Hand-over note after the visit to the science-kit brand.

They sell build-it-yourself kits to schools and toy shops and have them made and packed under contract. They want a small wooden robot, triangular when seen from the side, that a child of ten builds and then watches walk. It must really step along on legs, without wheels, and the moving parts should stay in view, because teachers use it to explain how a turning motor makes a walk. They expect to sell 100,000 kits a year. This is a cheap product, and cost comes before finish.

What they asked for:

- Finished toy no more than 125 mm long, 115 mm wide and 125 mm high, with its moving parts in any position. It has to walk on a school desk.
- No more than 150 g with its cells.
- Runs on 3 V from two AA cells (IEC R6, up to 14.5 mm across and 50.5 mm long), which the child changes by hand. It may draw up to 1.2 W while walking.
- At least 25 mm/s on a level desk with fresh cells. It must still walk on half-used cheap cells, since that is what classrooms have.
- A child will lean on it. It should take 50 N pressed down on its top without bending anything.
- Children will hold the legs to see what happens. A jam must not make anything dangerously hot, however long it lasts.
- Built with one small cross-head screwdriver. No soldering, no wet glue, no knife.
- Indoor use. Toy safety to EN 71 and IEC 62115, marked for age eight and up.

They have no preference for how the parts are made or who supplies them.

**Design reasoning**

**What the walk asks of the motor**

At the 150 g limit the toy weighs 1.5 N. If the legs lift it by one crank throw, the torque is weight times throw. The speed target sets the smallest throw: a leg that travels round a circle carries the body two throws a turn. At 65 rpm under load, 25 mm/s needs 25 × 60 / (2 × 65) = 11.5 mm. I take 14.5 mm, which gives 29 mm a turn and asks for 1.5 × 14.5 = 22 mN·m at the mass limit, before friction.

The other load cases are a 50 N push on the top and a leg held fast by a child.

**Two plates on circles, not many jointed legs**

A leg with several links can trace a flat-bottomed path, but each leg then needs many pivots for a child to fit. I use one plate a side, carried on equal cranks so that it stays level. For half a turn the body rests on its belly while the legs swing forward. For the other half the legs stand and carry it.

Half a turn between left and right would keep one leg always down, but the body would then lean on one plate and the far wall: 14.5 mm of height over 76.5 mm, or 11°. In phase, the body stays level.

Two cranks a side pass through a position where both lie in line with their axles, and there the undriven one can turn either way. A third crank off that line carries the motion through. The axles stand at 28 mm ahead of and behind the middle, 17.2 mm up, with the third at the middle, 45.2 mm up. Only the front one is driven; the leg plates turn the others.

The walls and legs share one outline: a triangle on a 96 mm base, cut off at 51.5 mm, with 4 mm corners. Each lower edge has 82 mm of flat. A leg moves 14.5 mm either way, so the centre of mass must stay within 41 − 14.5 = 26.5 mm of the middle. The gear motor hardly shifts it: 17 g of motor lie about 8 mm behind the middle and 11 g of gearbox about 16 mm ahead, which nearly cancel.

**One rod through a bought gear motor**

The stock 1:48 gear motor with a double shaft turns at 100 rpm on 3 V and costs no tooling. Its motor gives 5.15 mN·m/A, so at 60 % efficiency the shaft gives 5.15 × 48 × 0.6 = 148 mN·m for each amp above the idle 0.15 A. Lifting takes an estimated 27 mN·m with rubbing, hence 0.15 + 27/148 = 0.33 A.

- Fresh cells, with 4.0 ohm in the loop, stall at 0.74 A and about 90 mN·m.
- Half-used cells at 2.4 V and 5.1 ohm give 47 mN·m, 1.7 times the lift.

The output shaft is 36 mm long and ends well inside the walls, which stand 60 mm apart. Couplings on both ends would mean two half-axles that can slip out of phase. Instead the shaft is bored through and takes one 2 mm steel rod, 87 mm long. A 2.1 mm knurled band presses into the 2.05 mm bore, and a small collar stops the rod centred. The motor supplier fits it, as that press is too hard for a child.

A moulded saddle holds the gearbox to the floor. On a stiff 3 V supply the motor stalls at 1.1 A and about 140 mN·m, which tips the gearbox nose up about its rear edge, 12.5 mm behind the saddle's middle, so the saddle holds down 140/12.5 = 11 N.

**The stack outside each wall**

From the wall outward come 1 mm of gap, a 10 mm crank hub, a 2.5 mm leg with 0.5 mm of play on each face, and a 3 mm cap. That makes 17.5 mm a side and 100 mm in all.

The hub is twice as long as the crank's 5 mm outer end is thick, to carry the rivet heads over the frame screws. Rivet heads run 37.5 mm from the middle and screw heads reach 34.1 mm. A 6 mm hub would bring the rivets in to 33.5 mm, and they would strike. Each axle ends flush with its cranks, because the leg sweeps across it.

Along the centre line of the battery holder on top, the 50 N push is worst at the end, 29 mm off centre, where one leg takes (45 + 29)/90 = 82 %, or 41 N. I assume that only two of its three cranks carry, 20.5 N each. The weakest section is the root of the axle's flat, 10.75 mm from the leg's middle with the play taken up: 20.5 × 10.75 / 0.477 mm³ = 462 MPa, against 565 MPa for bright-drawn wire. That margin is thin, and a push at the holder's corners would use it up, so the axles are to be hardened and tempered to a yield of 900 MPa; the model names only plain C45 so far.

**Cells on the roof**

Under the roof, the top axle would lie over the holder and the cells could not be lifted out. So a stock two-cell holder with its own knife switch sits on the roof, on a 3 mm foam pad that leaves a gap for the leads.

The red lead passes through a resettable fuse, 0.3 A hold and 0.6 A trip, taped under the roof. A moulded cover keeps fingers off it, with 1.2 mm of air below the fuse. The loop carries about 0.21 A rms over a stride. A keyed two-way plug, also under the roof, replaces soldering. The taped fuse and socket keep any pull off the motor's tags.

**Processes at 100,000 kits**

- The seven boards are 2.5 mm plywood, laser cut. That suits narrow slots and screw slits and needs no tools. Roof and face are one shape.
- Cranks (acetal), caps (HDPE), the saddle (ABS) and the fuse's cover (PA6) are injection moulded, with draft. The 600,000 cranks and 600,000 caps a year pay for their moulds.
- The axles are headed from steel C45 wire, which forms the flats and the collar without chips. Before plating they are hardened and tempered to 32–39 HRC, as a class 10.9 bolt is, and checked for straightness, since the quench can warp them.
- The pad and eye discs are die-cut foam tape.
- Gear motor, holder, rivets, screws, fuse, plug, eyes and cells are bought.

**A build that a child can follow**

1. On the bench, press a rivet into each crank, hang a leg on three of them and pinch on the caps.
2. Lay the gear motor on the floor board and screw the saddle over it.
3. Slide the walls over the drive axle on to the floor's tabs, then screw on walls, roof and face.
4. Tape the motor's socket under the roof, pass the two idler axles through, and push each leg's cranks home in turn. The flats set their angle before they grip.
5. Stick on the holder, the fuse, its cover and the eyes, plug in and fit the cells. The cover passes under the top axle and up over the fuse.

Frame screws are 6 mm long. An 8 mm screw through the roof would reach the top axle's hole. Cells change by hand; the pressed cranks are not meant to come off again.

**Check against the brief**

- Length: met, 105 of 125 mm with the legs fully forward or back.
- Width: met, 100 of 115 mm, or up to 102 mm with the idler axles' float.
- Height: met, 111 of 125 mm with the body lifted and the switch blade upright.
- Mass: not shown yet. The estimate is about 130 g with zinc-carbon cells of 17 g, but alkaline ones of about 23 g make it 142 g, too near 150 g to rest on an estimate. A complete toy must be weighed with them.
- Supply: met, the holder takes two AA cells of the largest size, at 3 V and 3 × 0.33 = 1.0 W of the 1.2 W while lifting.
- Moving parts in view: met for the legs and the caps that circle with them. The leg plates hide most of the cranks from the side: the hubs peep out past a plate's edge for part of each turn, and the rest shows only through the 11.5 mm gap between wall and leg; the gears are hidden in the gearbox. Question to the buyer: will that do for teachers, or are windows in the legs and a clear gearbox worth their price?
- Speed: met by calculation, 29 × 65/60 = 31 mm/s on fresh cells, against 25 mm/s.
- Half-used cells: torque suffices, but lifting slows to about 27 rpm. To be tested.
- 50 N push: to be tested. With the legs fully down, a push at the end of the holder's centre line brings the axles to 462 MPa, and a push at a corner, 10 mm off that line, loads one axle harder: 41 × (28 + 10)/56 = 28 N, and 28 × 10.75 / 0.477 = 631 MPa. That would bend bright-drawn wire, which yields at 565 MPa, but is 631/900 = 70 % of what the hardened axles stand. The price is a furnace step. The roof, with 25 N at each wall and a lever of 25 mm to the pad, sees 25 × 25 / 22.9 mm³ = 27 MPa, which the plywood has yet to prove.  In mid-step the push drives the plastic gears backward, with up to 50 × 14.5 = 725 mN·m on the driven axle, five times a stall on a stiff 3 V. Whether the gears give way before a tooth breaks must be worked out.
- Jam: to be tested, at the fuse and at the motor. Fresh cells trip the fuse. Half-used ones stall at 0.47 A and may not, nor may fuller ones that stall just under 0.6 A, which leaves up to 0.6² × 2.73 = 1.0 W in the motor. A tripped fuse stays near 100 °C, and without its cover fingers would reach it. By estimate the air inside the cover passes 3.4 mW/K and its outside sheds 4.8 mW/K, so with the fuse 75 K above the room the cover stays 75 × 3.4/(3.4 + 4.8) = 31 K above it. How hot the cover and the sleeved legs behind it really get, and what current the fuse still holds in there, must be checked.
- Tools: met, one screwdriver for ten screws, with tape and a plug in place of glue and solder. The boards must be packed cut free of their sheet, so that no knife is needed.
- Built by a child of ten: to be tested. With a tight end 1.6 mm long in its bore, a crank would grip on 1.3 mm beyond the axle's chamfer and need an estimated 80 N by hand, which is hard for a small child. The tight end is 1 mm long and grips on 0.7 mm, which takes 80 × 0.7/1.3 = 43 N. To pull the crank off takes about as much, 43/1.5 = 29 times the toy's weight; the test must show what is left of that once the acetal has relaxed.
- EN 71 and IEC 62115: to be tested. The mark for age eight and up has still to be put on the pack.
- Cost: not costed. Laser time on 700,000 boards a year is the item to watch.

Two more trade-offs: only 1.4 mm of wood lies outside the slots in the roof and face, and the axles run in bare plywood, whose wear is untested.

The costing, the open sums and tests and the buyer's answer come before release.

design.py (build123d, millimetres) builds the pieces and their assembly, and ends with product, the parts list, where each made piece names the folder of its shop programs. Its other words: bodies: what moves as one, the first standing still; joins: how the copies of a body hold; joints: a tree, each at 0 in the pose drawn; stops: copies that meet at the end of a range; loops: pins that close a linkage; couples: gears, screws, belts and cables; rolls: how it runs on the floor; cables: drawn only; order: each copy with the way it comes from, and how far; show: about six seconds of the product at work; along: threaded on before the wire is fixed; bends: pressed aside as the other moves; yearly: how many are made in a year; spec: the ratings, loads, sizes and flows of such a product; drives: what moves each axis; balances: it walks, flies, swims or balances. Part 1 of 2:

FILE: design.py
"""Plywood crank walker: one gear motor turns three axles, whose six cranks carry two leg plates."""
from math import acos, cos, pi, radians, sin, sqrt, tan

from build123d import *


# Boards
PLY = 2.5  # basswood model ply
INSIDE = 60  # between the walls
SIDE_BASE, SIDE_HEIGHT, SIDE_ANGLE, SIDE_CORNER = 96, 51.5, 60, 4  # outline of walls and legs
FLOOR_LENGTH, FLOOR_TOP, FLOOR_CORNER = 91, 6, 1.5
BOARD_LENGTH, BOARD_WIDTH = 68, 22  # roof and face
FACE_DROP = 10  # middle of the face, down the slope from the wall's top corner
TAB, TAB_PITCH, TAB_PLAY = 6.5, 11.5, 0.25  # a pair of tabs has a screw between them
SLIT, SLIT_DEPTH = 1.2, 4  # pilot for a screw in a board's edge
NIB, WALL_NIBS, LEG_NIBS = (0.6, 0.4), (21, 21), (27, 39)  # stubs of the bridges to the sheet, and their heights on the front and rear slopes; each board is cut free
SCREW, SCREW_HOLE, SCREW_PILOT = 2, 2.2, 1.5
SCREW_POINT, FRAME_SCREW_LENGTH = 0.5, 6  # blunt, and short of the top axle's hole
SCREW_HEAD, SCREW_HEAD_HEIGHT, SCREW_WASHER, SCREW_WASHER_HEIGHT = 3.8, 1.6, 6, 0.5
CROSS, CROSS_WIDTH, CROSS_DEPTH = 2.2, 0.5, 1.1  # recess for a PH0 driver

# Linkage
AXLE, AXLE_HOLE = 2, 2.3
AXLE_SPAN, TOP_RISE = 56, 28
SLIP_BORE, PRESS_BORE, GRIP = 2.05, 1.95, 1.6  # a crank's bores slide on, but for a last land that is pressed home by hand
HUB_BORE, HUB_GRIP = 1.9, 1  # the land on the axle is tighter than the pin's, as nothing else keeps a crank on, and shorter, so that a child can press it home
AXLE_FLAT, AXLE_FLAT_LENGTH = 0.5, 8.5  # clocks a crank 7.5 before it grips, and carries the torque
DRIVE_SEAT, DRIVE_KNURL = 2.1, 6  # straight knurl in the output shaft
COLLAR, COLLAR_RIM = 2.9, 0.2  # stops in the output shaft's mouth with the drive axle centred
THROW, SPARE_THROW, CRANK_LEAN = 14.5, 9.5, 19
CRANK_EYE, CRANK_ARM, CRANK_THICK, CRANK_HUB, CRANK_GAP = 5, 4.6, 5, 10, 1
PIN_LENGTH, PIN_HEAD, PIN_HEAD_HEIGHT = 11, 4, 1  # GB/T 109 flat-head rivet
CAP, CAP_LENGTH = 5, 3
CAP_BORE = 1.85  # the soft cap grips a rivet of any shank that its standard allows
CAP_LIP, CAP_HOLE = 0.5, 1.2  # the lip stops on the pin's tip, which leaves the leg 1 of end play
CRANK_CORE, CRANK_CORE_LENGTH = 1.4, 4
LEAD_IN, EDGE_BREAK, DRAFT = 0.3, 0.2, 0.6

# Gear motor, a stock TT unit that is bought whole: x runs from the output shaft back to the motor, z along the shaft from the seam
BOX_HEIGHT, BOX_WIDTH, BOX_BACK, BOX_NOSE, BOX_EDGE = 22.4, 18.8, 25.5, 4.5, 0.6
BOX_WALL, BOX_FLOOR, BULKHEAD = 1.3, 1.4, 1.5
LUG_LENGTH, LUG_HEIGHT, LUG_WIDTH, LUG_HOLE, LUG_CORNER = 5, 5.4, 2.8, 2.6, 1
SOCKET_LENGTH, SOCKET_WIDTH, SOCKET_PLAY = 11, 17.6, 0.1
HOOK_AT, HOOK_LENGTH, HOOK_WIDTH, HOOK_HEIGHT = 30, 3.5, 4, 0.8
FIXING, FIXING_HOLE, FIXING_BOSS = (19.8, 8.75), 3, 5
BOX_SCREW, BOX_SCREW_SEAT, BOX_SCREW_LENGTH = (22.5, 5.2), 6, 12
BOX_SCREW_BOSS, BOX_SCREW_POCKET, BOX_SCREW_PILOT = 5.8, 4, 1.6
CORNER_HOLE, CORNER_HOLE_AT = 2, (23.3, 9.1)
PEG, PEG_LENGTH, PEG_HOLE, PEG_BOSS, PEGS = 1.2, 2, 1.3, 3.2, [(-8.3, 8.3), (6.8, 9.2)]
SHAFT, SHAFT_FLATS, SHAFT_LENGTH, SHAFT_FLAT_LENGTH, SHAFT_BOSS = 5.4, 3.7, 36, 8.5, 7.6
GEAR_PIN, GEAR_PIN_LENGTH, GEAR_PIN_TOP, GEAR_PIN_SEAT, GEAR_PIN_BOSS = 2, 16, 8.7, 2.02, 4.4  # it lies 1.7 deep in the cover and 3.3 in the case
RUN, GEAR_RUN, FLOAT = 0.2, 0.08, 0.15  # play of fixed pieces, of the gears' and the shaft's bores, and between gear faces
CROWN_SEAT, END_FLOAT = 0.05, 0.2  # the mesh pushes the crown gear on to its boss, so the end play is left under the cover
STRAP, STRAP_WIDTH, STRAP_END, STRAP_BEND, STRAP_RING = 1, 8, 2.5, 1, 14

# Its gears, 48 to 1: (teeth, profile shift, addendum); with all play taken up the spur meshes keep a contact ratio of 1.2
MODULE, PRESSURE_ANGLE, DEDENDUM, BACKLASH, CENTRES = 0.5, 20, 1.35, 0.06, 11.25
MOTOR_PINION, CROWN_TEETH = (8, 0.25, 0.9), 24
CROWN_PINION, LARGE_WHEEL = (9, 0.3, 1), (36, -0.3, 1.15)
LARGE_PINION, MIDDLE_WHEEL = (15, 0.55, 1), (28, 0.6, 1.05)
MIDDLE_PINION, OUTPUT_WHEEL = (14, 0.4, 1), (30, 0.14, 1.1)
CROWN_INNER, CROWN_OUTER, CROWN_ROOT, CROWN_TIP, CROWN_DISC = 5.8, 6.8, 2.7, 1.65, 1.2  # root and tip: from the motor's axis
LARGE_AT, LARGE_FACE, MIDDLE_AT, MIDDLE_FACE, OUTPUT_FACE = -1, 2, 2.8, 1.4, 2.1  # along the shafts
WHEEL_GAP = 0.5  # between the middle and output wheels, more than their end plays together
PINION_FACE, PINION_HUB, PINION_LENGTH, PINION_BORE = 4, 4, 7, 1.97  # only the hub grips; the thin rim under the teeth is not strained

# Its motor, size 130
MOTOR, MOTOR_FLATS, MOTOR_LENGTH, MOTOR_CAP, MOTOR_SKIN = 20, 15, 25, 4, 0.6
MOTOR_SHAFT, MOTOR_SHAFT_LENGTH, MOTOR_SHAFT_OUT = 2, 37, 9.5
MOTOR_NOSE, MOTOR_NOSE_LENGTH, MOTOR_TAIL, MOTOR_TAIL_LENGTH = 6, 1.6, 10, 2
ROTOR, ROTOR_AT, ROTOR_LENGTH, AIR_GAP, COMMUTATOR, COMMUTATOR_LENGTH = 13, 5, 10, 0.4, 3.6, 5
POLES, POLE_STEM, POLE_SHOE, POLE_GAP, WINDING, WINDING_END = 3, 2, 1, 2, (2.8, 5), 2
MAGNET_AT, MAGNET_LENGTH, MAGNET_GAP, MOTOR_BUSH, MOTOR_END, THRUST_WASHER = 4, 12, 6.5, 2.05, 1, 1
BRUSH, BRUSH_WIDTH, BRUSH_AT, BRUSH_TIP, MOTOR_TAG, MOTOR_TAG_AT, MOTOR_TAG_HOLE = 0.3, 1.8, 22.5, 2, 7.5, 6.5, 0.8

# Saddle
SADDLE_AT, SADDLE_LENGTH, SADDLE_WALL, SADDLE_PLAY, SADDLE_TOP = -15, 14, 2.3, 0.1, 2
FOOT_SPAN, FOOT_HEIGHT, FOOT_BLEND, FOOT_RADIUS, FOOT_CORNER = 30, 3.5, 3, 4.5, 2
DECK_WIDTH, DECK_HEIGHT, DECK_NOTCH, DECK_NOTCH_PITCH = 22, 1.6, 3, 16.5
SADDLE_SCREW, SADDLE_SCREW_LENGTH, SADDLE_SCOOP = (12.8, 2.5), 6, 4.2  # the screws end flush under the floor
SADDLE_WINDOW, SADDLE_WINDOW_AT, SADDLE_WINDOW_TOP = 2.4, -3.8, 14
FOOT_CORE, FOOT_CORE_LENGTH, FOOT_CORE_AT, FOOT_CORE_DEPTH = 2, 5.5, (12.3, -2.7), 2.5

# Holder for two IEC R6 (AA) cells, a stock unit that is bought with its knife switch and leads on
CELL, CELL_LENGTH, CELL_PITCH, CELL_PIP, CELL_PIP_LENGTH, CELL_EDGE = 14.3, 50.3, 14.9, 5.1, 1.2, 0.4
HOLDER_LENGTH, HOLDER_WIDTH, HOLDER_HEIGHT, HOLDER_CORNER = 58, 31.8, 15, 5.5
HOLDER_END, HOLDER_SIDE, HOLDER_FLOOR, HOLDER_EDGE = 1.5, 1.1, 1, 0.5
DIVIDER, DIVIDER_TOP, DIVIDER_END, DIVIDER_HEIGHT = 1.1, 0.4, 20, 7.5  # 13.2 from the lips, so a cell of 13.5 still snaps in; at the left end it parts plus from minus
LIP_FROM, LIP_TO, LIP_RISE, LIP_CORNER, LIP_BLEND = 8, 23.5, 5.4, 3, 1.5  # rise: above the cells' axes
RECESS, RECESS_DEPTH, END_GROOVE, END_GROOVE_LENGTH, END_STEP = 7, 0.5, 2, 8, (0.3, 1.2)
LEAD_HOLE = 1.4  # one for each lead, which it steadies behind its tag
PAD_LENGTH, PAD_WIDTH, PAD_CORNER, PAD = 25, 18, 1, 3
EYELET, EYELET_HOLE, EYELET_HEAD, EYELET_RIM, EYELET_WALL, EYELET_STAR, EYELET_PETAL = 2.5, 2.6, 3.8, 0.4, 0.3, 4.6, 1.4
STRIP = 0.4  # blade, contact and tags
SPRING_WIRE, SPRING_BASE, SPRING_TOP, SPRING_TIP, SPRING_TURNS, SPRING_FREE = 0.6, 10, 7.5, 5.2, 3, 9  # 4.8 N on the cell
TAG_EYE, TAG_NECK, TAG_REACH, TAG_ANGLE, TAG_BARREL, TAG_BARREL_LENGTH = 6, 1.4, 7, 55, 1.8, 1.8  # the barrels are crimped on the leads and stand 5 apart
WASHER, WASHER_BORE, WASHER_HEIGHT, WASHER_FREE = 6, 2.7, 0.5, 1.1  # DIN 137 wave washer M2.5, drawn flat; it presses the blade on the wall with 80 N
PIP, PIP_ANGLE, PIP_BITE = 1.4, 29, 0.2  # detent: the open blade springs over it before it meets the leaf, and shut it lies in the blade's hole
BLADE_LENGTH, BLADE_WIDTH, BLADE_ANGLE, BLADE_SHUT, BLADE_OPEN = 31.5, 6, 51, 31.2, 155.7  # shut and open angles
JOGGLE_AT, JOGGLE, JOGGLE_ANGLE, BLADE_BEND = 3.8, 1.2, 30, 1.6
BLADE_HOLE, BLADE_HOLE_AT, RIB_FROM, RIB_TO, RIB_WIDTH, RIB_HEIGHT = 2, 9.5, 13, 26, 1.4, 0.3
LEAF_AT, LEAF_WIDTH, LEAF_FOOT, LEAF_ARM, LEAF_ROOT, LEAF_BEND = 6, 1.6, 6.8, 1.6, 4.8, 0.8  # from the eyelet
LEAF_LENGTH, LEAF_ANGLE, LEAF_NOSE, LEAF_NOSE_ANGLE = 7, 9, 0.8, 45

# Eyes and wiring
EYE_PITCH, EYE_DISC, EYE_DISC_THICK, EYE_RISE = 30, 20, 2, 2.3
EYE, EYE_DOME, EYE_HEIGHT, EYE_BACK, EYE_FILM, PUPIL = 15, 13.8, 3.2, 0.4, 0.25, 9
WIRE, LEAD_BEND, PLUG_PITCH = 1.2, 4, 2
SOCKET_SIZE, PLUG_SIZE, PLUG_KEY, PLUG_DEPTH, SOCKET_AT = (11, 7.4, 6.1), (6.9, 5.8, 4.5), (1, 0.8), 5.4, (-5, 7)  # PH 2.0 pattern
FUSE, FUSE_THICK, FUSE_SLEEVE, FUSE_PITCH, FUSE_REACH, FUSE_AT = 7.4, 3, 1.8, 5.1, 9.7, (-20, -7.2)  # under the roof
FUSE_COVER, FUSE_COVER_WALL, FUSE_COVER_FLANGE = (12, 10.6, 5), 0.8, 3  # it ends ahead of the top axle, and above it

# Sizes that follow
LEAN = tan(radians(DRAFT))
SIDE_TOP = SIDE_BASE - 2 * SIDE_HEIGHT / tan(radians(SIDE_ANGLE))
AXLE_Z = FLOOR_TOP + BOX_HEIGHT / 2
AXLES = [(-AXLE_SPAN / 2, AXLE_Z), (AXLE_SPAN / 2, AXLE_Z), (0, AXLE_Z + TOP_RISE)]  # front, rear, top
CRANK_X = INSIDE / 2 + PLY + CRANK_GAP + CRANK_HUB  # outer face of the cranks
AXLE_LENGTH = 2 * CRANK_X
CAP_AT = PIN_LENGTH + CAP_LIP - CAP_LENGTH  # from under the pin's head
LEG_PLAY = (CAP_AT - CRANK_THICK - PLY) / 2
MOUTH = (COLLAR - SLIP_BORE) / 2  # depth of the cone that the collar seats in
LEG_SHIFT = (THROW * sin(radians(CRANK_LEAN)), THROW * cos(radians(CRANK_LEAN)))
FACE_AT = (-SIDE_TOP / 2 - FACE_DROP * cos(radians(SIDE_ANGLE)), SIDE_HEIGHT - FACE_DROP * sin(radians(SIDE_ANGLE)))
BOX_DEPTH = BOX_WIDTH / 2 - BOX_FLOOR
CROWN_AT = -CROWN_ROOT - CROWN_DISC
OUTPUT_AT = MIDDLE_AT + MIDDLE_FACE + WHEEL_GAP
GEARS_TOP = OUTPUT_AT + OUTPUT_FACE
STRAP_BACK = BOX_BACK + MOTOR_LENGTH
STRAP_LEG = STRAP_BACK - HOOK_AT + STRAP_END
HOLDER_Z = SIDE_HEIGHT + PLY + PAD
HOLDER_INSIDE = HOLDER_LENGTH - 2 * HOLDER_END
CELL_Z = HOLDER_FLOOR + CELL / 2
LIP_ROOT = HOLDER_WIDTH / 2 - HOLDER_SIDE
LIP_TIP = CELL_PITCH / 2 + sqrt((LIP_ROOT - CELL_PITCH / 2) ** 2 - LIP_RISE**2)
SPRING_HEIGHT = HOLDER_INSIDE - CELL_LENGTH - 2 * STRIP - WASHER_HEIGHT - EYELET_RIM
LEAD_Y, LEAD_Z = CELL_PITCH / 2 - TAG_REACH * cos(radians(TAG_ANGLE)), CELL_Z - TAG_REACH * sin(radians(TAG_ANGLE))
JOGGLE_RAMP = (JOGGLE - (2 * BLADE_BEND + STRIP) * (1 - cos(radians(JOGGLE_ANGLE)))) / sin(radians(JOGGLE_ANGLE))

UP = (Align.CENTER, Align.CENTER, Align.MIN)
DOWN = (Align.CENTER, Align.CENTER, Align.MAX)
FROM_X = (Align.MIN, Align.CENTER)
FROM_Y = (Align.CENTER, Align.MIN)


def polar(radius, angle):
    return radius * cos(angle), radius * sin(angle)


def drafted(diameter, length, way=1):
    """Both radii and the length of a moulded pin that narrows (1) or widens (-1) from that diameter."""
    return diameter / 2, diameter / 2 - way * length * LEAN, length


def shaft_at(z):
    """The output shaft's diameter, which falls away from its wheel by the draft."""
    return SHAFT - 2 * LEAN * max(OUTPUT_AT - z, z - GEARS_TOP, 0)


def both_sides(points):
    return [(x, way * y) for x, y in points for way in (1, -1)]


def diagonal(point):
    return [(way * point[0], way * point[1]) for way in (1, -1)]


def circles_at(part, z, diameter):
    """The round edges of that diameter at that height."""
    return [e for e in part.edges().filter_by(GeomType.CIRCLE) if abs(e.arc_center.Z - z) < 1e-4 and abs(2 * e.radius - diameter) < 1e-4]


def side_outline(nibs):
    """The cut-off triangle of walls and legs, with the three pivot holes."""
    with BuildSketch() as outline:
        Trapezoid(SIDE_BASE, SIDE_HEIGHT, SIDE_ANGLE, align=FROM_Y)
        fillet(outline.vertices().group_by(Axis.Y)[0], SIDE_CORNER)
        with Locations(*[Location((way * (SIDE_BASE / 2 - z / tan(radians(SIDE_ANGLE))), z), -way * SIDE_ANGLE) for way, z in zip((-1, 1), nibs)]):
            Rectangle(*NIB)
        with Locations(*AXLES):
            Circle(AXLE_HOLE / 2, mode=Mode.SUBTRACT)
    return outline.sketch


def tab_pair():
    """Two tabs that stand on an edge along x."""
    with BuildSketch() as tabs:
        with GridLocations(TAB_PITCH, 0, 2, 1):
            Rectangle(TAB, 2 * PLY)
    return tabs.sketch


def slot_pair():
    """Slots for two tabs, and the screw's hole between them."""
    with BuildSketch() as slots:
        with GridLocations(TAB_PITCH, 0, 2, 1):
            Rectangle(TAB + TAB_PLAY, PLY + TAB_PLAY)
        Circle(SCREW_HOLE / 2)
    return slots.sketch


def make_wall():
    outline, tabs, slots = side_outline(WALL_NIBS), tab_pair(), slot_pair()
    with BuildPart() as wall:
        with BuildSketch():
            add(outline)
            with Locations(Location((0, SIDE_HEIGHT)), Location(FACE_AT, SIDE_ANGLE)):
                add(tabs)
                Rectangle(SLIT, 2 * SLIT_DEPTH, mode=Mode.SUBTRACT)
            with Locations(*[(y, FLOOR_TOP - PLY / 2) for y, _ in AXLES[:2]]):
                add(slots, mode=Mode.SUBTRACT)
        extrude(amount=PLY)
    return wall.part


def make_leg():
    outline = side_outline(LEG_NIBS)
    with BuildPart() as leg:
        extrude(outline, amount=PLY)
    return leg.part


def make_floor():
    tabs = tab_pair()
    with BuildPart() as floor:
        with BuildSketch():
            RectangleRounded(INSIDE, FLOOR_LENGTH, FLOOR_CORNER)
            with GridLocations(0, FLOOR_LENGTH, 1, 2):
                Rectangle(*NIB)
            with GridLocations(INSIDE, AXLE_SPAN, 2, 2):
                add(tabs, rotation=90)
                Rectangle(2 * SLIT_DEPTH, SLIT, mode=Mode.SUBTRACT)
            with Locations(*[(x, SADDLE_AT + y) for x, y in diagonal(SADDLE_SCREW)]):
                Circle(SCREW_PILOT / 2, mode=Mode.SUBTRACT)
        extrude(amount=PLY)
    return floor.part


def make_cross_board():
    slots = slot_pair()
    with BuildPart() as board:
        with BuildSketch():
            Rectangle(BOARD_LENGTH, BOARD_WIDTH)
            with GridLocations(0, BOARD_WIDTH, 1, 2):
                Rectangle(*NIB)
            with GridLocations(INSIDE + PLY, 0, 2, 1):
                add(slots, rotation=90, mode=Mode.SUBTRACT)
        extrude(amount=PLY)
    return board.part


def make_idler_axle():
    """Along x, with a flat on top of each end."""
    with BuildPart() as axle:
        Cylinder(AXLE / 2, AXLE_LENGTH, rotation=(0, 90, 0))
        chamfer(axle.edges().filter_by(GeomType.CIRCLE), LEAD_IN)
        with Locations(*[(way * AXLE_LENGTH / 2, 0, AXLE / 2 - AXLE_FLAT) for way in (1, -1)]):
            Box(2 * AXLE_FLAT_LENGTH, AXLE, AXLE, align=UP, mode=Mode.SUBTRACT)
    return axle.part


def drive_seat():
    """The outline of the collar and of the knurled band ahead of it, from rod to rod: (x, radius)."""
    face = -SHAFT_LENGTH / 2
    root = face + (COLLAR - DRIVE_SEAT) / 2
    return [(face - COLLAR_RIM, AXLE / 2), (face - COLLAR_RIM, COLLAR / 2), (face, COLLAR / 2), (root, DRIVE_SEAT / 2),
            (root + DRIVE_KNURL, DRIVE_SEAT / 2), (root + DRIVE_KNURL + LEAD_IN, AXLE / 2)]


def make_drive_axle():
    """It slides through the output shaft, and only its last 6 are pressed; the knurl is drawn plain."""
    rod, seat = make_idler_axle(), drive_seat()
    with BuildPart() as axle:
        add(rod)
        with BuildSketch():
            Polygon((seat[0][0], 0), (seat[-1][0], 0), *reversed(seat[1:]), align=None)
        revolve(axis=Axis.X)
    return axle.part


def make_crank():
    """The outer face is z = 0; the round arm points along y, and the draft falls away from its middle."""
    middle, bores = Plane.XY.offset(CRANK_THICK / 2), [(0, HUB_BORE, HUB_GRIP), (SPARE_THROW, PRESS_BORE, GRIP), (THROW, PRESS_BORE, GRIP)]
    with BuildPart() as crank:
        with BuildSketch(middle):
            with Locations((0, (THROW + SPARE_THROW) / 2)):
                SlotCenterToCenter(THROW - SPARE_THROW, CRANK_EYE, rotation=90)
        extrude(amount=CRANK_THICK / 2, taper=DRAFT, both=True)
        with Locations(middle):
            Cone(*drafted(CRANK_EYE, CRANK_HUB - CRANK_THICK / 2), align=UP, rotation=(0, 0, -90))
            Cone(*drafted(CRANK_EYE, CRANK_THICK / 2), align=UP, rotation=(180, 0, 90))
            Cylinder(CRANK_ARM / 2, SPARE_THROW, align=UP, rotation=(-90, 0, 0))
        with BuildSketch():
            with Locations((0, SPARE_THROW / 2)):
                SlotOverall(CRANK_CORE_LENGTH, CRANK_CORE, rotation=90)
        extrude(amount=CRANK_THICK - CRANK_CORE, taper=DRAFT, mode=Mode.SUBTRACT)
        for y, land, grip in bores:
            with Locations((0, y)):
                Hole(land / 2)
            with Locations((0, y, grip)):
                Cone(land / 2, SLIP_BORE / 2, EDGE_BREAK, align=UP, mode=Mode.SUBTRACT)
        with Locations(*[(0, y, grip + EDGE_BREAK) for y, _, grip in bores]):
            Cylinder(SLIP_BORE / 2, CRANK_HUB, align=UP, mode=Mode.SUBTRACT)
        chamfer(circles_at(crank, CRANK_HUB, SLIP_BORE) + circles_at(crank, CRANK_THICK, SLIP_BORE), LEAD_IN)
        # The flat in the bore has a lead-in of its own, and stops the crank on the axle's shoulder
        with BuildSketch(Plane.YZ):
            flat = AXLE / 2 - AXLE_FLAT
            Polygon((flat, 0), (CRANK_EYE / 4, 0), (CRANK_EYE / 4, AXLE_FLAT_LENGTH), (flat + EDGE_BREAK, AXLE_FLAT_LENGTH), (flat, AXLE_FLAT_LENGTH - LEAD_IN), align=None)
        extrude(amount=SLIP_BORE / 2, both=True)
    return crank.part


def make_crank_pin():
    with BuildPart() as pin:
        Cylinder(AXLE / 2, PIN_LENGTH, align=UP)
        Cylinder(PIN_HEAD / 2, PIN_HEAD_HEIGHT, align=DOWN)
        chamfer(circles_at(pin, PIN_LENGTH, AXLE), EDGE_BREAK)
        fillet(circles_at(pin, -PIN_HEAD_HEIGHT, PIN_HEAD), LEAD_IN)
    return pin.part


def make_cap():
    """The pin's tip bears on the lip, and shows in its hole."""
    depth = CAP_LENGTH - CAP_LIP
    with BuildPart() as cap:
        Cone(*drafted(CAP, CAP_LENGTH), align=UP)
        fillet(cap.edges().group_by(Axis.Z)[-1], LEAD_IN)
        Cylinder(CAP_BORE / 2, depth, align=UP, mode=Mode.SUBTRACT)
        chamfer(circles_at(cap, depth, CAP_BORE), EDGE_BREAK - (AXLE - CAP_BORE) / 2)
        Hole(CAP_HOLE / 2)
        chamfer(circles_at(cap, 0, CAP_BORE), LEAD_IN)
    return cap.part


def make_saddle():
    inner, top = BOX_WIDTH / 2 + SADDLE_PLAY, BOX_HEIGHT + SADDLE_TOP
    outer, toe = inner + SADDLE_WALL, (FOOT_SPAN / 2, FOOT_HEIGHT)
    ankle = (outer + (top - FOOT_HEIGHT - FOOT_BLEND) * LEAN, FOOT_HEIGHT + FOOT_BLEND)
    windows = saddle_windows(FOOT_SPAN / 2)
    with BuildPart() as saddle:
        with BuildSketch(Plane.XZ):
            with BuildLine():
                Polyline((0, BOX_HEIGHT), (inner, BOX_HEIGHT), (inner + BOX_HEIGHT * LEAN, 0), (FOOT_SPAN / 2, 0), toe)
                RadiusArc(toe, ankle, FOOT_RADIUS)
                Polyline(ankle, (outer, top - SADDLE_TOP / 2), (DECK_WIDTH / 2, top), (DECK_WIDTH / 2 - DECK_HEIGHT * LEAN, top + DECK_HEIGHT), (0, top + DECK_HEIGHT), (0, BOX_HEIGHT))
            make_face()
            mirror(about=Plane.YZ)
        extrude(amount=SADDLE_LENGTH / 2, both=True)
        with BuildSketch():
            RectangleRounded(FOOT_SPAN, SADDLE_LENGTH, FOOT_CORNER)
        extrude(amount=2 * top, taper=DRAFT, mode=Mode.INTERSECT)
        with BuildSketch(Plane.XY.offset(top)):
            with GridLocations(DECK_NOTCH_PITCH, SADDLE_LENGTH, 2, 2):
                Rectangle(DECK_NOTCH, DECK_NOTCH)
            RectangleRounded(DECK_WIDTH - 2 * SADDLE_TOP, SADDLE_LENGTH - 2 * DECK_NOTCH, SADDLE_TOP / 2)  # cored
        extrude(amount=DECK_HEIGHT, mode=Mode.SUBTRACT)
        with BuildSketch():
            with Locations(*diagonal(FOOT_CORE_AT)):
                SlotOverall(FOOT_CORE_LENGTH, FOOT_CORE, rotation=90)
        extrude(amount=FOOT_CORE_DEPTH, taper=DRAFT, mode=Mode.SUBTRACT)
        with Locations(*[(x, y, FOOT_HEIGHT) for x, y in diagonal(SADDLE_SCREW)]):
            Cone(*drafted(SADDLE_SCOOP, top, -1), align=UP, mode=Mode.SUBTRACT)
            Hole(SCREW_HOLE / 2, FOOT_HEIGHT)
        add(windows, mode=Mode.SUBTRACT)
    return saddle.part


def saddle_windows(reach):
    """An upright slot through each leg of the saddle."""
    with BuildPart() as windows:
        for way in (1, -1):
            with BuildSketch(Plane.YZ.offset(way * BOX_WIDTH / 2)):
                with Locations((way * SADDLE_WINDOW_AT, (SADDLE_WINDOW_TOP + FOOT_HEIGHT + 1) / 2)):
                    SlotOverall(SADDLE_WINDOW_TOP - FOOT_HEIGHT - 1, SADDLE_WINDOW, rotation=90)
            extrude(amount=way * (reach - BOX_WIDTH / 2))
    return windows.part


def can_section(grow=0.0):
    """The motor's can seen from its end: round, with two flats square to y."""
    with BuildSketch() as section:
        Circle(MOTOR / 2 + grow)
        Rectangle(2 * MOTOR, MOTOR_FLATS + 2 * grow, mode=Mode.INTERSECT)
    return section.sketch


def motor_socket():
    """Half the socket for a size 130 motor, with the hook for its strap, and the room that the motor takes."""
    bore = can_section(RUN / 2)
    with BuildPart() as socket:
        with BuildSketch():
            with Locations((BOX_BACK - BULKHEAD / 2, 0)):
                Rectangle(SOCKET_LENGTH + BULKHEAD / 2, 2 * BOX_HEIGHT, align=FROM_X)
        extrude(amount=SOCKET_WIDTH / 2, taper=DRAFT)
        Cylinder((BOX_HEIGHT - SOCKET_PLAY) / 2, 4 * BOX_BACK, rotation=(0, 90, 0), mode=Mode.INTERSECT)
        with BuildSketch(Plane.XZ):
            with Locations((HOOK_AT, SOCKET_WIDTH / 2)):
                Polygon((0, 0), (HOOK_LENGTH, 0), (HOOK_HEIGHT, HOOK_HEIGHT), (0, HOOK_HEIGHT), align=None)
        extrude(amount=HOOK_WIDTH / 2, both=True)
    with BuildPart() as room:
        with BuildSketch():
            with Locations((BOX_BACK - MOTOR_FLATS / 2 * LEAN, 0)):
                Rectangle(MOTOR_LENGTH, 2 * MOTOR, align=FROM_X)
        extrude(amount=MOTOR_FLATS, taper=DRAFT)
        extrude(Plane.YZ * bore, amount=STRAP_BACK, mode=Mode.INTERSECT)
        with BuildSketch(Plane.YZ.offset(BOX_BACK - MOTOR_NOSE_LENGTH - RUN)):
            Circle((MOTOR_NOSE + SOCKET_PLAY) / 2)
        extrude(amount=2 * MOTOR_NOSE_LENGTH)
    return socket.part, room.part


def shell(side, shaft_boss, pin_boss, pin_depth):
    """What both gearbox halves share. The seam is z = 0, and the bosses end at the heights given; side is where the half lies along the shaft."""
    front, (socket, motor_room) = -BOX_HEIGHT / 2, motor_socket()
    screws, fixings = both_sides([BOX_SCREW]), both_sides([FIXING])
    with BuildSketch() as room:
        with Locations((front + BOX_WALL, 0)):
            Rectangle(BOX_BACK - BULKHEAD - front - BOX_WALL, BOX_HEIGHT - 2 * BOX_WALL, align=FROM_X)
        fillet(room.vertices().group_by(Axis.X)[0], BOX_NOSE - BOX_WALL)
        for places, boss in ((both_sides(PEGS), PEG_BOSS), (fixings, FIXING_BOSS), (screws, BOX_SCREW_BOSS)):
            with Locations(*places):
                Circle(boss / 2, mode=Mode.SUBTRACT)
    with BuildPart() as half:
        with BuildSketch() as outline:
            with Locations((front, 0)):
                Rectangle(BOX_BACK - front, BOX_HEIGHT, align=FROM_X)
            fillet(outline.vertices().group_by(Axis.X)[0], BOX_NOSE)
        extrude(amount=BOX_WIDTH / 2, taper=DRAFT)
        fillet(half.edges().group_by(Axis.Z)[-1], BOX_EDGE)
        extrude(room.faces().sort_by(SortBy.AREA)[-1], amount=BOX_DEPTH, taper=DRAFT, mode=Mode.SUBTRACT)
        for x, boss, end in ((0, SHAFT_BOSS, shaft_boss), (CENTRES, GEAR_PIN_BOSS, pin_boss)):
            with Locations((x, 0, end)):
                Cone(*drafted(boss, BOX_DEPTH - end, -1), align=UP)
        # Nose lug
        with BuildSketch():
            with Locations((front - LUG_LENGTH, 0)):
                RectangleRounded(LUG_LENGTH + LUG_CORNER, LUG_HEIGHT, LUG_CORNER, align=FROM_X)
            with Locations((front - LUG_LENGTH / 2, 0)):
                Circle(LUG_HOLE / 2, mode=Mode.SUBTRACT)
        extrude(amount=LUG_WIDTH / 2)
        add(socket)
        add(motor_room, mode=Mode.SUBTRACT)
        # Bearing for the output shaft, fixing holes, corner holes and the seat of the gear pin
        with Locations((0, 0, shaft_boss)):
            Cone(*drafted(shaft_at(side * shaft_boss) + GEAR_RUN, BOX_WIDTH / 2), align=UP, mode=Mode.SUBTRACT)
        with Locations(*fixings):
            Cone(*drafted(FIXING_HOLE, BOX_WIDTH / 2), align=UP, mode=Mode.SUBTRACT)
        with Locations(*both_sides([CORNER_HOLE_AT])):
            Cone(*drafted(CORNER_HOLE, BOX_WIDTH / 2), align=UP, mode=Mode.SUBTRACT)
        with Locations((CENTRES, 0, pin_boss)):
            Cylinder(GEAR_PIN_SEAT / 2, pin_depth - pin_boss, align=UP, mode=Mode.SUBTRACT)
        chamfer(circles_at(half, shaft_boss, shaft_at(side * shaft_boss) + GEAR_RUN) + circles_at(half, pin_boss, GEAR_PIN_SEAT), EDGE_BREAK / 2)
    return half.part


def make_gear_case():
    """The half that takes the gears first: tall bosses, pegs and pilot holes."""
    half = shell(-1, FLOAT - LARGE_AT, CROWN_SEAT - CROWN_AT, GEAR_PIN_LENGTH - GEAR_PIN_TOP)
    with BuildPart() as case:
        add(half)
        with Locations(*both_sides(PEGS)):
            Cylinder(PEG / 2, PEG_LENGTH, align=DOWN)
        chamfer(circles_at(case, -PEG_LENGTH, PEG), LEAD_IN)
        with Locations(*both_sides([BOX_SCREW])):
            Cylinder(BOX_SCREW_PILOT / 2, BOX_DEPTH, align=UP, mode=Mode.SUBTRACT)
    return case.part


def make_gear_cover():
    half = shell(1, GEARS_TOP + END_FLOAT, GEARS_TOP + END_FLOAT, GEAR_PIN_TOP + END_FLOAT)
    with BuildPart() as cover:
        add(half)
        with Locations(*both_sides(PEGS)):
            Cylinder(PEG_HOLE / 2, PEG_LENGTH + 2 * RUN, align=UP, mode=Mode.SUBTRACT)
        with Locations(*[(x, y, BOX_SCREW_SEAT) for x, y in both_sides([BOX_SCREW])]):
            Cone(*drafted(BOX_SCREW_POCKET, BOX_WIDTH / 2, -1), align=UP, mode=Mode.SUBTRACT)
            Hole(SCREW_HOLE / 2, BOX_SCREW_SEAT)
    return cover.part


def half_tooth(gear, radius):
    """Half the angle of an involute tooth at that radius."""
    teeth, shift, _ = gear
    pitch, angle = MODULE * teeth / 2, radians(PRESSURE_ANGLE)
    here = acos(min(pitch * cos(angle) / radius, 1))
    return (MODULE * (pi / 2 + 2 * shift * tan(angle)) - BACKLASH / 2) / (2 * pitch) + tan(angle) - angle - tan(here) + here


def gear_outline(gear, gap_first=False):
    """An involute spur gear with a tooth, or a gap, on the x axis."""
    teeth, shift, addendum = gear
    pitch = MODULE * teeth / 2
    root, tip = pitch + MODULE * (shift - DEDENDUM), pitch + MODULE * (shift + addendum)
    start = max(root, pitch * cos(radians(PRESSURE_ANGLE)))
    with BuildSketch() as outline:
        with BuildLine():
            for k in range(teeth):
                middle = 2 * pi * (k + gap_first / 2) / teeth
                rising, falling = ([polar(r, middle + way * half_tooth(gear, r)) for r in (root, start, (start + tip) / 2, tip)] for way in (-1, 1))
                for flank in (rising, falling):
                    if start > root:
                        Line(*flank[:2])
                    ThreePointArc(*flank[1:])
                Line(rising[-1], falling[-1])
                Line(falling[0], polar(root, middle + 2 * pi / teeth - half_tooth(gear, root)))
        make_face()
    return outline.sketch


def crown_tooth_section(radius):
    """The rack tooth that fits the motor pinion at that radius of the crown."""
    teeth = MOTOR_PINION[0]
    rolling = radius * teeth / CROWN_TEETH
    slope = tan(acos(MODULE * teeth / 2 * cos(radians(PRESSURE_ANGLE)) / rolling))
    half = rolling * (pi / teeth - half_tooth(MOTOR_PINION, rolling)) - BACKLASH / 2
    foot, top = (half + (depth - rolling) * slope for depth in (CROWN_ROOT, CROWN_TIP))
    height = CROWN_ROOT - CROWN_TIP
    return [(-foot, 0), (foot, 0), (top, height), (-top, height)]


def make_motor_pinion():
    teeth = gear_outline(MOTOR_PINION)
    with BuildPart() as pinion:
        extrude(teeth, amount=PINION_FACE)
        with Locations((0, 0, PINION_FACE)):
            Cylinder(PINION_HUB / 2, PINION_LENGTH - PINION_FACE, align=UP)
        Hole(PINION_BORE / 2)
        Cylinder(MOTOR_SHAFT / 2, PINION_FACE, align=UP, mode=Mode.SUBTRACT)
        chamfer(circles_at(pinion, PINION_LENGTH, PINION_BORE), LEAD_IN)
    return pinion.part


def make_crown_gear():
    teeth = gear_outline(CROWN_PINION)
    with BuildPart() as tooth:
        for radius in (CROWN_INNER, CROWN_OUTER):
            with BuildSketch(Plane.YZ.offset(radius)):
                Polygon(*crown_tooth_section(radius), align=None)
        loft(ruled=True)
    with BuildPart() as gear:
        Cylinder(CROWN_OUTER + RUN, CROWN_DISC, align=UP)
        with Locations((0, 0, CROWN_DISC)), PolarLocations(0, CROWN_TEETH, 180 / CROWN_TEETH):
            add(tooth.part)
        extrude(teeth, amount=MIDDLE_AT - FLOAT - CROWN_AT)
        Hole((GEAR_PIN + GEAR_RUN) / 2)
        chamfer(circles_at(gear, 0, GEAR_PIN + GEAR_RUN), LEAD_IN)
    return gear.part


def make_large_gear():
    wheel, pinion, length = gear_outline(LARGE_WHEEL), gear_outline(LARGE_PINION), OUTPUT_AT - FLOAT - LARGE_AT
    with BuildPart() as gear:
        extrude(wheel, amount=LARGE_FACE)
        extrude(pinion, amount=length)
        Cone(*drafted(shaft_at(LARGE_AT) + GEAR_RUN, length, -1), align=UP, mode=Mode.SUBTRACT)
    return gear.part


def make_middle_gear():
    wheel, pinion = gear_outline(MIDDLE_WHEEL, True), gear_outline(MIDDLE_PINION, True)
    with BuildPart() as gear:
        extrude(wheel, amount=MIDDLE_FACE)
        extrude(pinion, amount=GEARS_TOP - MIDDLE_AT)
        Hole((GEAR_PIN + GEAR_RUN) / 2)
        chamfer(circles_at(gear, 0, GEAR_PIN + GEAR_RUN), LEAD_IN)
    return gear.part


def make_output_shaft():
    wheel, end = gear_outline(OUTPUT_WHEEL), SHAFT_LENGTH / 2
    with BuildPart() as shaft:
        with BuildSketch(Plane.XZ):
            Polygon((0, -end), *[(shaft_at(z) / 2, z) for z in (-end, OUTPUT_AT, GEARS_TOP, end)], (0, end), align=None)
        revolve(axis=Axis.Z)
        chamfer(circles_at(shaft, end, shaft_at(end)) + circles_at(shaft, -end, shaft_at(-end)), EDGE_BREAK)
        extrude(Plane.XY.offset(OUTPUT_AT) * wheel, amount=OUTPUT_FACE)
        with BuildSketch(Plane.XZ):
            root = end - SHAFT_FLAT_LENGTH
            Polygon((SHAFT_FLATS / 2, root), (SHAFT, root), (SHAFT, end), (SHAFT_FLATS / 2 - SHAFT_FLAT_LENGTH * LEAN, end), align=None)
            mirror(about=Plane.YZ)
            mirror(about=Plane.XZ)
        extrude(amount=SHAFT, both=True, mode=Mode.SUBTRACT)
        Hole(SLIP_BORE / 2)
        chamfer(circles_at(shaft, end, SLIP_BORE) + circles_at(shaft, -end, SLIP_BORE), MOUTH)
    return shaft.part


def bent_section(thickness, radius, start, runs):
    """The edge view of a strip that starts along x on y = 0: straights, each followed by a bend in degrees."""
    at, heading = Vector(start, 0), 0
    with BuildSketch() as section:
        with BuildLine():
            Line(at, at + Vector(0, thickness))
            for length, turn in runs:
                along, across = Vector(1, 0).rotate(Axis.Z, heading), Vector(0, 1).rotate(Axis.Z, heading)
                for side in (0, thickness):
                    Line(at + across * side, at + across * side + along * length)
                at += along * length
                if turn:
                    centre = at + across * (radius + thickness if turn > 0 else -radius)
                    for side in (0, thickness):
                        ThreePointArc(*[centre + (at + across * side - centre).rotate(Axis.Z, turn * f) for f in (0, 0.5, 1)])
                    at, heading = centre + (at - centre).rotate(Axis.Z, turn), heading + turn
            Line(at, at + across * thickness)
        make_face()
    return section.sketch


def strap_section(grow):
    """The strap seen from above, filled: its inside (0), or grown to its outside."""
    half = SOCKET_WIDTH / 2 - (MOTOR_LENGTH - SOCKET_LENGTH) * LEAN + grow
    with BuildSketch() as section:
        with Locations((0, STRAP - grow)):
            Polygon((-half, 0), (half, 0), (half + (STRAP_LEG + grow) * LEAN, STRAP_LEG + grow), (-half - (STRAP_LEG + grow) * LEAN, STRAP_LEG + grow), align=None)
        fillet(section.vertices().group_by(Axis.Y)[0], STRAP_BEND + grow)
    return section.sketch


def strap_windows(reach):
    """The opening in each leg that drops over a hook."""
    with BuildPart() as windows:
        for way in (1, -1):
            with BuildSketch(Plane.YZ.offset(way * (SOCKET_WIDTH / 2 - RUN))):
                with Locations((0, STRAP + STRAP_LEG - STRAP_END)):
                    Rectangle(HOOK_WIDTH + 2 * RUN, HOOK_LENGTH + 2 * RUN, align=(Align.CENTER, Align.MAX))
            extrude(amount=way * reach)
    return windows.part


def make_motor_strap():
    """The back lies on z = 0 and the legs rise from it."""
    outside, inside, windows = strap_section(STRAP), strap_section(0), strap_windows(2 * STRAP)
    with BuildPart() as strap:
        with BuildSketch(Plane.YZ):
            Trapezoid(STRAP_WIDTH + 2 * STRAP_LEG * LEAN, STRAP + STRAP_LEG, 90 - DRAFT, rotation=180, align=(Align.CENTER, Align.MAX))
        extrude(amount=SOCKET_WIDTH, both=True)
        extrude(Plane.XZ * (outside - inside), amount=STRAP_WIDTH, both=True, mode=Mode.INTERSECT)
        Cylinder(STRAP_RING / 2, STRAP, align=UP)
        Hole((MOTOR_TAIL + RUN) / 2)
        add(windows, mode=Mode.SUBTRACT)
    return strap.part


def make_motor_can():
    """The motor's parts run back along z from its front face."""
    outside, inside = can_section(), can_section(-MOTOR_SKIN)
    with BuildPart() as can:
        extrude(outside, amount=MOTOR_LENGTH - MOTOR_CAP)
        extrude(Plane.XY.offset(MOTOR_SKIN) * inside, amount=MOTOR_LENGTH, mode=Mode.SUBTRACT)
        Cylinder(MOTOR_NOSE / 2, MOTOR_NOSE_LENGTH, align=DOWN)
        Hole(MOTOR_BUSH / 2)
    return can.part


def make_motor_magnet():
    inside = can_section(-MOTOR_SKIN)
    with BuildPart() as magnet:
        with BuildSketch(Plane.XY.offset(MAGNET_AT)):
            add(inside)
            Circle(ROTOR / 2 + AIR_GAP, mode=Mode.SUBTRACT)
            with Locations((MAGNET_GAP / 2, 0)):
                Rectangle(MOTOR, MOTOR, align=FROM_X, mode=Mode.INTERSECT)
        extrude(amount=MAGNET_LENGTH)
    return magnet.part


def make_motor_end_cap():
    outside, inside = can_section(), can_section(-2 * MOTOR_SKIN)
    with BuildPart() as cap:
        extrude(Plane.XY.offset(MOTOR_LENGTH - MOTOR_CAP) * outside, amount=MOTOR_CAP)
        extrude(Plane.XY.offset(MOTOR_LENGTH - MOTOR_CAP) * inside, amount=MOTOR_CAP - MOTOR_END, mode=Mode.SUBTRACT)
        with Locations((0, 0, MOTOR_LENGTH)):
            Cylinder(MOTOR_TAIL / 2, MOTOR_TAIL_LENGTH, align=UP)
            Hole(MOTOR_BUSH / 2)
        with Locations(*[(way * (COMMUTATOR + BRUSH) / 2, MOTOR_FLATS / 2, BRUSH_AT) for way in (1, -1)]):
            Box(BRUSH, MOTOR_CAP, BRUSH_WIDTH, mode=Mode.SUBTRACT)
    return cap.part


def make_motor_brush():
    """A leaf that lies on the commutator and ends outside in a solder tag."""
    x, y = COMMUTATOR / 2, MOTOR_FLATS / 2
    with BuildPart() as brush:
        with BuildSketch():
            Polygon((x, -BRUSH_TIP), (x + BRUSH, -BRUSH_TIP), (x + BRUSH, y), (MOTOR_TAG, y), (MOTOR_TAG, y + BRUSH), (x, y + BRUSH), align=None)
        extrude(amount=BRUSH_WIDTH / 2, both=True)
        with Locations(Plane((MOTOR_TAG_AT, y + BRUSH, 0), z_dir=(0, 1, 0))):
            Hole(MOTOR_TAG_HOLE / 2, BRUSH)
    return brush.part


def make_motor_rotor():
    with BuildPart() as rotor:
        with BuildSketch(Plane.XY.offset(ROTOR_AT)):  # laminated poles
            Circle(ROTOR / 2)
            Circle(ROTOR / 2 - POLE_SHOE, mode=Mode.SUBTRACT)
            with PolarLocations(ROTOR / 2, POLES, 180 / POLES):
                Rectangle(ROTOR / 2, POLE_GAP, mode=Mode.SUBTRACT)
            with PolarLocations(0, POLES):
                Rectangle((ROTOR - POLE_SHOE) / 2, POLE_STEM, align=FROM_X)
        extrude(amount=ROTOR_LENGTH)
        with BuildSketch(Plane.XY.offset(ROTOR_AT - WINDING_END)):  # windings
            with PolarLocations(ROTOR / 4, POLES):
                RectangleRounded(*WINDING, WINDING[0] / 4)
        extrude(amount=ROTOR_LENGTH + 2 * WINDING_END)
        with Locations((0, 0, -MOTOR_SHAFT_OUT)):
            Cylinder(MOTOR_SHAFT / 2, MOTOR_SHAFT_LENGTH, align=UP)
        with Locations((0, 0, MOTOR_SKIN + FLOAT)):
            Cylinder(COMMUTATOR / 2, THRUST_WASHER, align=UP)
        with Locations((0, 0, MOTOR_LENGTH - MOTOR_END - FLOAT)):
            Cylinder(COMMUTATOR / 2, COMMUTATOR_LENGTH, align=DOWN)
        chamfer(circles_at(rotor, -MOTOR_SHAFT_OUT, MOTOR_SHAFT), LEAD_IN)
    return rotor.part


def lip_windows():
    """Openings in the holder's floor, through which the mould forms the undersides of the lips."""
    with BuildPart() as windows:
        with BuildSketch(Plane.XY.offset(CELL_Z)):
            with GridLocations(LIP_FROM + LIP_TO, LIP_ROOT + LIP_TIP, 2, 2):
                Rectangle(LIP_TO - LIP_FROM + 2 * LIP_BLEND, LIP_ROOT - LIP_TIP)
        extrude(amount=-CELL_Z, taper=-DRAFT)
    return windows.part


def make_holder():
    windows, seat = lip_windows(), CELL_Z - TAG_EYE / 2  # the end walls lean back from the lower edge of the contacts
    with BuildPart() as lips:
        with BuildSketch(Plane.YZ):
            with Locations((CELL_PITCH / 2, CELL_Z)):
                Circle((HOLDER_WIDTH - CELL_PITCH) / 2 - CELL_Z * LEAN)
                Circle(LIP_ROOT - CELL_PITCH / 2, mode=Mode.SUBTRACT)
            with Locations((LIP_TIP, CELL_Z)):
                Rectangle(CELL, CELL, align=Align.MIN, mode=Mode.INTERSECT)
        extrude(amount=HOLDER_LENGTH / 2)
        with BuildSketch(Plane.XZ) as side:
            Rectangle(HOLDER_LENGTH, CELL_Z, align=Align.MIN)
            with Locations((LIP_FROM, 0)):
                Rectangle(LIP_TO - LIP_FROM, CELL_Z + LIP_RISE + HOLDER_SIDE / 2, align=Align.MIN)
            fillet(side.vertices().group_by(Axis.Y)[-1], LIP_CORNER)
            fillet(side.vertices().group_by(Axis.Y)[1].sort_by(Axis.X)[1:3], LIP_BLEND)
        extrude(amount=-HOLDER_WIDTH, mode=Mode.INTERSECT)
        mirror(about=Plane.YZ)
        mirror(about=Plane.XZ)
    with BuildPart() as holder:
        with BuildSketch(Plane.YZ) as end:
            Trapezoid(HOLDER_WIDTH, HOLDER_HEIGHT, 90 - DRAFT, align=FROM_Y)
            fillet(end.vertices().group_by(Axis.Y)[-1], HOLDER_CORNER)
        extrude(amount=HOLDER_LENGTH / 2, both=True)
        fillet([e for face in holder.faces().filter_by(Plane.YZ) for e in face.edges() if e.center().Z > 0], HOLDER_EDGE)
        for level, width in ((HOLDER_FLOOR, 2 * (LIP_ROOT - CELL / 2 * LEAN)), (CELL_Z, 2 * HOLDER_WIDTH)):
            with BuildSketch(Plane.XY.offset(level)):
                Rectangle(HOLDER_INSIDE + 2 * (level - seat) * LEAN, width)
            extrude(amount=HOLDER_HEIGHT, taper=-DRAFT, mode=Mode.SUBTRACT)
        add(windows, mode=Mode.SUBTRACT)
        add(lips.part)
        with BuildSketch(Plane.YZ.offset(DIVIDER_END)):
            with Locations((0, HOLDER_FLOOR)):
                Polygon((-DIVIDER / 2, 0), (DIVIDER / 2, 0), (DIVIDER_TOP / 2, DIVIDER_HEIGHT), (-DIVIDER_TOP / 2, DIVIDER_HEIGHT), align=None)
        extrude(amount=-DIVIDER_END - (HOLDER_INSIDE + HOLDER_END) / 2)
        # The rear cell's plus tag stands on a boss as high as the blade's washer
        with BuildSketch(Plane.YZ.offset(WASHER_HEIGHT - HOLDER_INSIDE / 2)):
            with Locations((CELL_PITCH / 2, CELL_Z)):
                Circle(TAG_EYE / 2)
        extrude(amount=-2 * WASHER_HEIGHT)
        # The detent's pip, on the arc of the blade's hole
        y, z = polar(BLADE_HOLE_AT, radians(PIP_ANGLE))
        with Locations(Plane((HOLDER_INSIDE / 2 - JOGGLE - PIP_BITE + PIP / 2, y - CELL_PITCH / 2, CELL_Z + z), z_dir=(1, 0, 0))):
            Sphere(PIP / 2)
            Cylinder(PIP / 2, JOGGLE, align=UP)
        for way in (1, -1):
            face = Plane((way * HOLDER_LENGTH / 2, 0, CELL_Z), (0, 1, 0), (way, 0, 0))
            with Locations(face), GridLocations(CELL_PITCH, 0, 2, 1):
                CounterBoreHole(EYELET_HOLE / 2, RECESS / 2, RECESS_DEPTH, HOLDER_END + WASHER_HEIGHT)
            with BuildSketch(face):
                Rectangle(END_GROOVE, END_GROOVE_LENGTH)
            extrude(amount=-RECESS_DEPTH / 2, mode=Mode.SUBTRACT)
            with Locations((way * HOLDER_LENGTH / 2, 0, 0)):
                Box(2 * END_STEP[0], 2 * HOLDER_WIDTH, END_STEP[1], align=UP, mode=Mode.SUBTRACT)
        with BuildSketch(Plane.YZ.offset(-HOLDER_LENGTH / 2)):
            with Locations((LEAD_Y, LEAD_Z), (-LEAD_Y, LEAD_Z)):
                Circle(LEAD_HOLE / 2)
        extrude(amount=HOLDER_END + RUN, mode=Mode.SUBTRACT)
    return holder.part


def make_holder_pad():
    with BuildPart() as pad:
        with BuildSketch():
            RectangleRounded(PAD_LENGTH, PAD_WIDTH, PAD_CORNER)
        extrude(amount=PAD)
    return pad.part


def make_switch_blade():
    """The pivot is the origin; the joggle lifts the blade off the holder's wall."""
    section = bent_section(STRIP, BLADE_BEND, -BLADE_WIDTH, [(BLADE_WIDTH + JOGGLE_AT, JOGGLE_ANGLE), (JOGGLE_RAMP, -JOGGLE_ANGLE), (BLADE_LENGTH, 0)])
    with BuildPart() as blade:
        extrude(Plane.XZ * section, amount=BLADE_WIDTH, both=True)
        with BuildSketch():
            with Locations((-BLADE_WIDTH / 2, 0)):
                SlotOverall(BLADE_LENGTH + BLADE_WIDTH / 2, BLADE_WIDTH, align=FROM_X)
            Circle(EYELET_HOLE / 2, mode=Mode.SUBTRACT)
            with Locations((BLADE_HOLE_AT, 0)):
                Circle(BLADE_HOLE / 2, mode=Mode.SUBTRACT)
        extrude(amount=BLADE_WIDTH, mode=Mode.INTERSECT)
        for level, mode in ((JOGGLE + STRIP, Mode.ADD), (JOGGLE, Mode.SUBTRACT)):  # stiffening rib
            with BuildSketch(Plane.XY.offset(level)):
                with Locations(((RIB_FROM + RIB_TO) / 2, 0)):
                    SlotOverall(RIB_TO - RIB_FROM + 2 * RIB_HEIGHT, RIB_WIDTH + 2 * RIB_HEIGHT)
            extrude(amount=RIB_HEIGHT, taper=45, mode=mode)
    return blade.part


def contact_base():
    """The flat part of the switch contact: the eye, and the arm that reaches the leaf."""
    half, arm = LEAF_WIDTH / 2, LEAF_ARM - LEAF_FOOT
    with BuildSketch() as base:
        Polygon((0, half), (-LEAF_FOOT, half), (-LEAF_FOOT, -LEAF_AT - half), (-LEAF_ROOT, -LEAF_AT - half), (-LEAF_ROOT, -LEAF_AT + half),
                (arm, -LEAF_AT + half), (arm, -half), (0, -half), align=None)
        Circle(TAG_EYE / 2)
        Circle(EYELET_HOLE / 2, mode=Mode.SUBTRACT)
    return base.sketch


def make_switch_contact():
    """The leaf runs along x and stands 0.3 into the blade's path; its nose is the lead-in."""
    base = contact_base()
    section = bent_section(STRIP, LEAF_BEND, -LEAF_FOOT, [(LEAF_FOOT - LEAF_ROOT, LEAF_ANGLE), (LEAF_LENGTH, -LEAF_NOSE_ANGLE), (LEAF_NOSE, 0)])
    with BuildPart() as contact:
        extrude(base, amount=STRIP)
        extrude(Plane.XZ.offset(LEAF_AT) * section, amount=LEAF_WIDTH / 2, both=True)
    return contact.part


def make_switch_washer():
    with BuildPart() as washer:
        Cylinder(WASHER / 2, WASHER_HEIGHT, align=UP)
        Hole(WASHER_BORE / 2)
    return washer.part


def make_lead_tag():
    """A ring terminal whose crimp barrel stands in line with the lead's hole in the wall."""
    with BuildPart() as tag:
        with BuildSketch():
            Circle(TAG_EYE / 2)
            Rectangle(TAG_REACH, TAG_NECK, align=FROM_X)
            Circle(EYELET_HOLE / 2, mode=Mode.SUBTRACT)
        extrude(amount=STRIP)
        with Locations((TAG_REACH, 0)):
            Cylinder(TAG_BARREL / 2, TAG_BARREL_LENGTH, align=UP)
            Hole(WIRE / 2)
    return tag.part

def make_cell_spring():
    """As fitted: an eye under the eyelet's head, a flat turn out to the base, the cone, and a flat turn in to the tip."""
    low, high = SPRING_WIRE / 2, SPRING_HEIGHT - SPRING_WIRE / 2
    eye = EYELET_HOLE + 2 * SPRING_WIRE
    stages = [(0.5, eye, eye, low, low), (1, eye, SPRING_BASE, low, low), (SPRING_TURNS, SPRING_BASE, SPRING_TOP, low, high),
              (1, SPRING_TOP, SPRING_TIP, high, high), (0.5, SPRING_TIP, SPRING_TIP, high, high)]  # turns, diameters, heights
    points, steps = [], 12
    for turns, first, last, start, end in stages:
        for k in range(round(turns * steps)):
            part = k / (turns * steps)
            points.append((*polar((first + (last - first) * part - SPRING_WIRE) / 2, 2 * pi * len(points) / steps), start + (end - start) * part))
    with BuildPart() as spring:
        with BuildLine():
            coil = Spline(*points)
        with BuildSketch(Plane(coil @ 0, z_dir=coil % 0)):
            Circle(SPRING_WIRE / 2)
        sweep(path=coil)
    return spring.part


def make_eyelet(stack):
    """As set: the star lies under z = 0 in the holder's recess, the head on what it holds."""
    grip = HOLDER_END - RECESS_DEPTH + stack
    with BuildPart() as eyelet:
        Cylinder(EYELET / 2, grip, align=UP)
        with Locations((0, 0, grip)):
            Cylinder(EYELET_HEAD / 2, EYELET_RIM, align=UP)
        with BuildSketch():
            Circle(EYELET / 2)
            with PolarLocations((EYELET_STAR - EYELET_PETAL) / 2, 6):
                Circle(EYELET_PETAL / 2)
        extrude(amount=-RECESS_DEPTH)
        Hole(EYELET / 2 - EYELET_WALL)
    return eyelet.part


def make_cell():
    with BuildPart() as cell:
        Cylinder(CELL / 2, CELL_LENGTH - CELL_PIP_LENGTH, align=UP)
        chamfer(cell.edges().filter_by(GeomType.CIRCLE), CELL_EDGE)
        Cylinder(CELL_PIP / 2, CELL_LENGTH, align=UP)
    return cell.part


def make_eye_disc():
    with BuildPart() as disc:
        Cylinder(EYE_DISC / 2, EYE_DISC_THICK, align=UP)
    return disc.part


def make_eye_back():
    with BuildPart() as back:
        Cylinder(EYE / 2, EYE_BACK, align=UP)
    return back.part


def make_eye_dome():
    with BuildPart() as dome:
        with BuildSketch(Plane.XZ):
            Ellipse(EYE_DOME / 2, EYE_HEIGHT)
            Rectangle(EYE, 2 * EYE_FILM)
            Ellipse(EYE_DOME / 2 - EYE_FILM, EYE_HEIGHT - EYE_FILM, mode=Mode.SUBTRACT)
            Rectangle(EYE, EYE, align=Align.MIN, mode=Mode.INTERSECT)
        revolve(axis=Axis.Z)
    return dome.part


def make_pupil():
    with BuildPart() as pupil:
        Cylinder(PUPIL / 2, EYE_BACK, align=UP)
    return pupil.part


def make_screw(length, washer=False):
    """A blunt pan-head tapping screw with a cross recess, with or without a washer face."""
    floor = SCREW_HEAD_HEIGHT - CROSS_DEPTH
    with BuildPart() as screw:
        Cylinder(SCREW_HEAD / 2, SCREW_HEAD_HEIGHT, align=UP)
        fillet(screw.edges().group_by(Axis.Z)[-1], SCREW_HEAD_HEIGHT / 2)
        if washer:
            Cylinder(SCREW_WASHER / 2, SCREW_WASHER_HEIGHT, align=UP)
        Cylinder(SCREW / 2, length - SCREW_POINT, align=DOWN)
        with Locations((0, 0, -length)):
            Cone(SCREW / 2 - SCREW_POINT, SCREW / 2, SCREW_POINT, align=UP)
        for plane in (Plane.XZ, Plane.YZ):
            with BuildSketch(plane):
                Polygon((-CROSS / 2, SCREW_HEAD_HEIGHT), (-CROSS_WIDTH, floor), (CROSS_WIDTH, floor), (CROSS / 2, SCREW_HEAD_HEIGHT), align=None)
            extrude(amount=CROSS_WIDTH / 2, both=True, mode=Mode.SUBTRACT)
    return screw.part


def make_gear_pin():
    with BuildPart() as pin:
        Cylinder(GEAR_PIN / 2, GEAR_PIN_LENGTH, align=UP)
        chamfer(pin.edges().filter_by(GeomType.CIRCLE), EDGE_BREAK / 2)
    return pin.part


def make_plug():
    """Two ways at 2 mm pitch, with a key along one side; it enters its socket along x."""
    with BuildPart() as plug:
        Box(*PLUG_SIZE, align=(Align.MAX, Align.CENTER, Align.CENTER))
        chamfer(plug.edges().group_by(Axis.X)[-1], LEAD_IN)
        with Locations((0, 0, -PLUG_SIZE[2] / 2)):
            Box(PLUG_DEPTH, *PLUG_KEY, align=(Align.MAX, Align.CENTER, Align.CENTER))
    return plug.part


def make_socket():
    plug = make_plug()
    with BuildPart() as socket:
        Box(*SOCKET_SIZE, align=(Align.MIN, Align.CENTER, Align.CENTER))
        with Locations((PLUG_DEPTH, 0, 0)):
            add(plug, mode=Mode.SUBTRACT)
    return socket.part


def make_fuse():
    """An epoxy-coated disc that hangs under z = 0; its legs are spliced to the red lead inside shrink sleeves."""
    with BuildPart() as fuse:
        Cylinder(FUSE / 2, FUSE_THICK, align=DOWN)
        fillet(fuse.edges().filter_by(GeomType.CIRCLE), FUSE_THICK / 6)
        with BuildSketch(Plane.XZ):
            with Locations((0, -FUSE_THICK / 2)), GridLocations(FUSE_PITCH, 0, 2, 1):
                Circle(FUSE_SLEEVE / 2)
        extrude(amount=-FUSE_REACH)
    return fuse.part


def make_fuse_cover():
    """An open box with its rim on z = 0; two flanges take the tape, and notches pass the fuse's sleeves."""
    length, width, depth = FUSE_COVER
    with BuildPart() as cover:
        with BuildSketch():
            Rectangle(length, width)
        extrude(amount=depth, taper=DRAFT)
        with BuildSketch():
            Rectangle(length + 2 * FUSE_COVER_FLANGE, FUSE)
        extrude(amount=FUSE_COVER_WALL, taper=DRAFT)
        with BuildSketch():
            Rectangle(length - 2 * FUSE_COVER_WALL, width - 2 * FUSE_COVER_WALL)
        extrude(amount=depth - FUSE_COVER_WALL, taper=DRAFT, mode=Mode.SUBTRACT)
        with Locations(*[(way * FUSE_PITCH / 2, width / 2, 0) for way in (1, -1)]):
            Box(FUSE_SLEEVE + 2 * RUN, 4 * FUSE_COVER_WALL, (FUSE_THICK + FUSE_SLEEVE) / 2 + RUN, align=UP, mode=Mode.SUBTRACT)
    return cover.part


def across(x, y=0.0, z=0.0, way=1):
    """A place whose own z runs across the robot, to the right (1) or the left (-1), with y upward."""
    return Plane((x, y, z), (0, way, 0), (way, 0, 0)).location


def on_end_wall(way, y):
    """A place on the inside of the holder's right (1) or left (-1) end, on a cell's axis, looking inward."""
    return across(way * HOLDER_INSIDE / 2, y * CELL_PITCH / 2, HOLDER_Z + CELL_Z, -way)
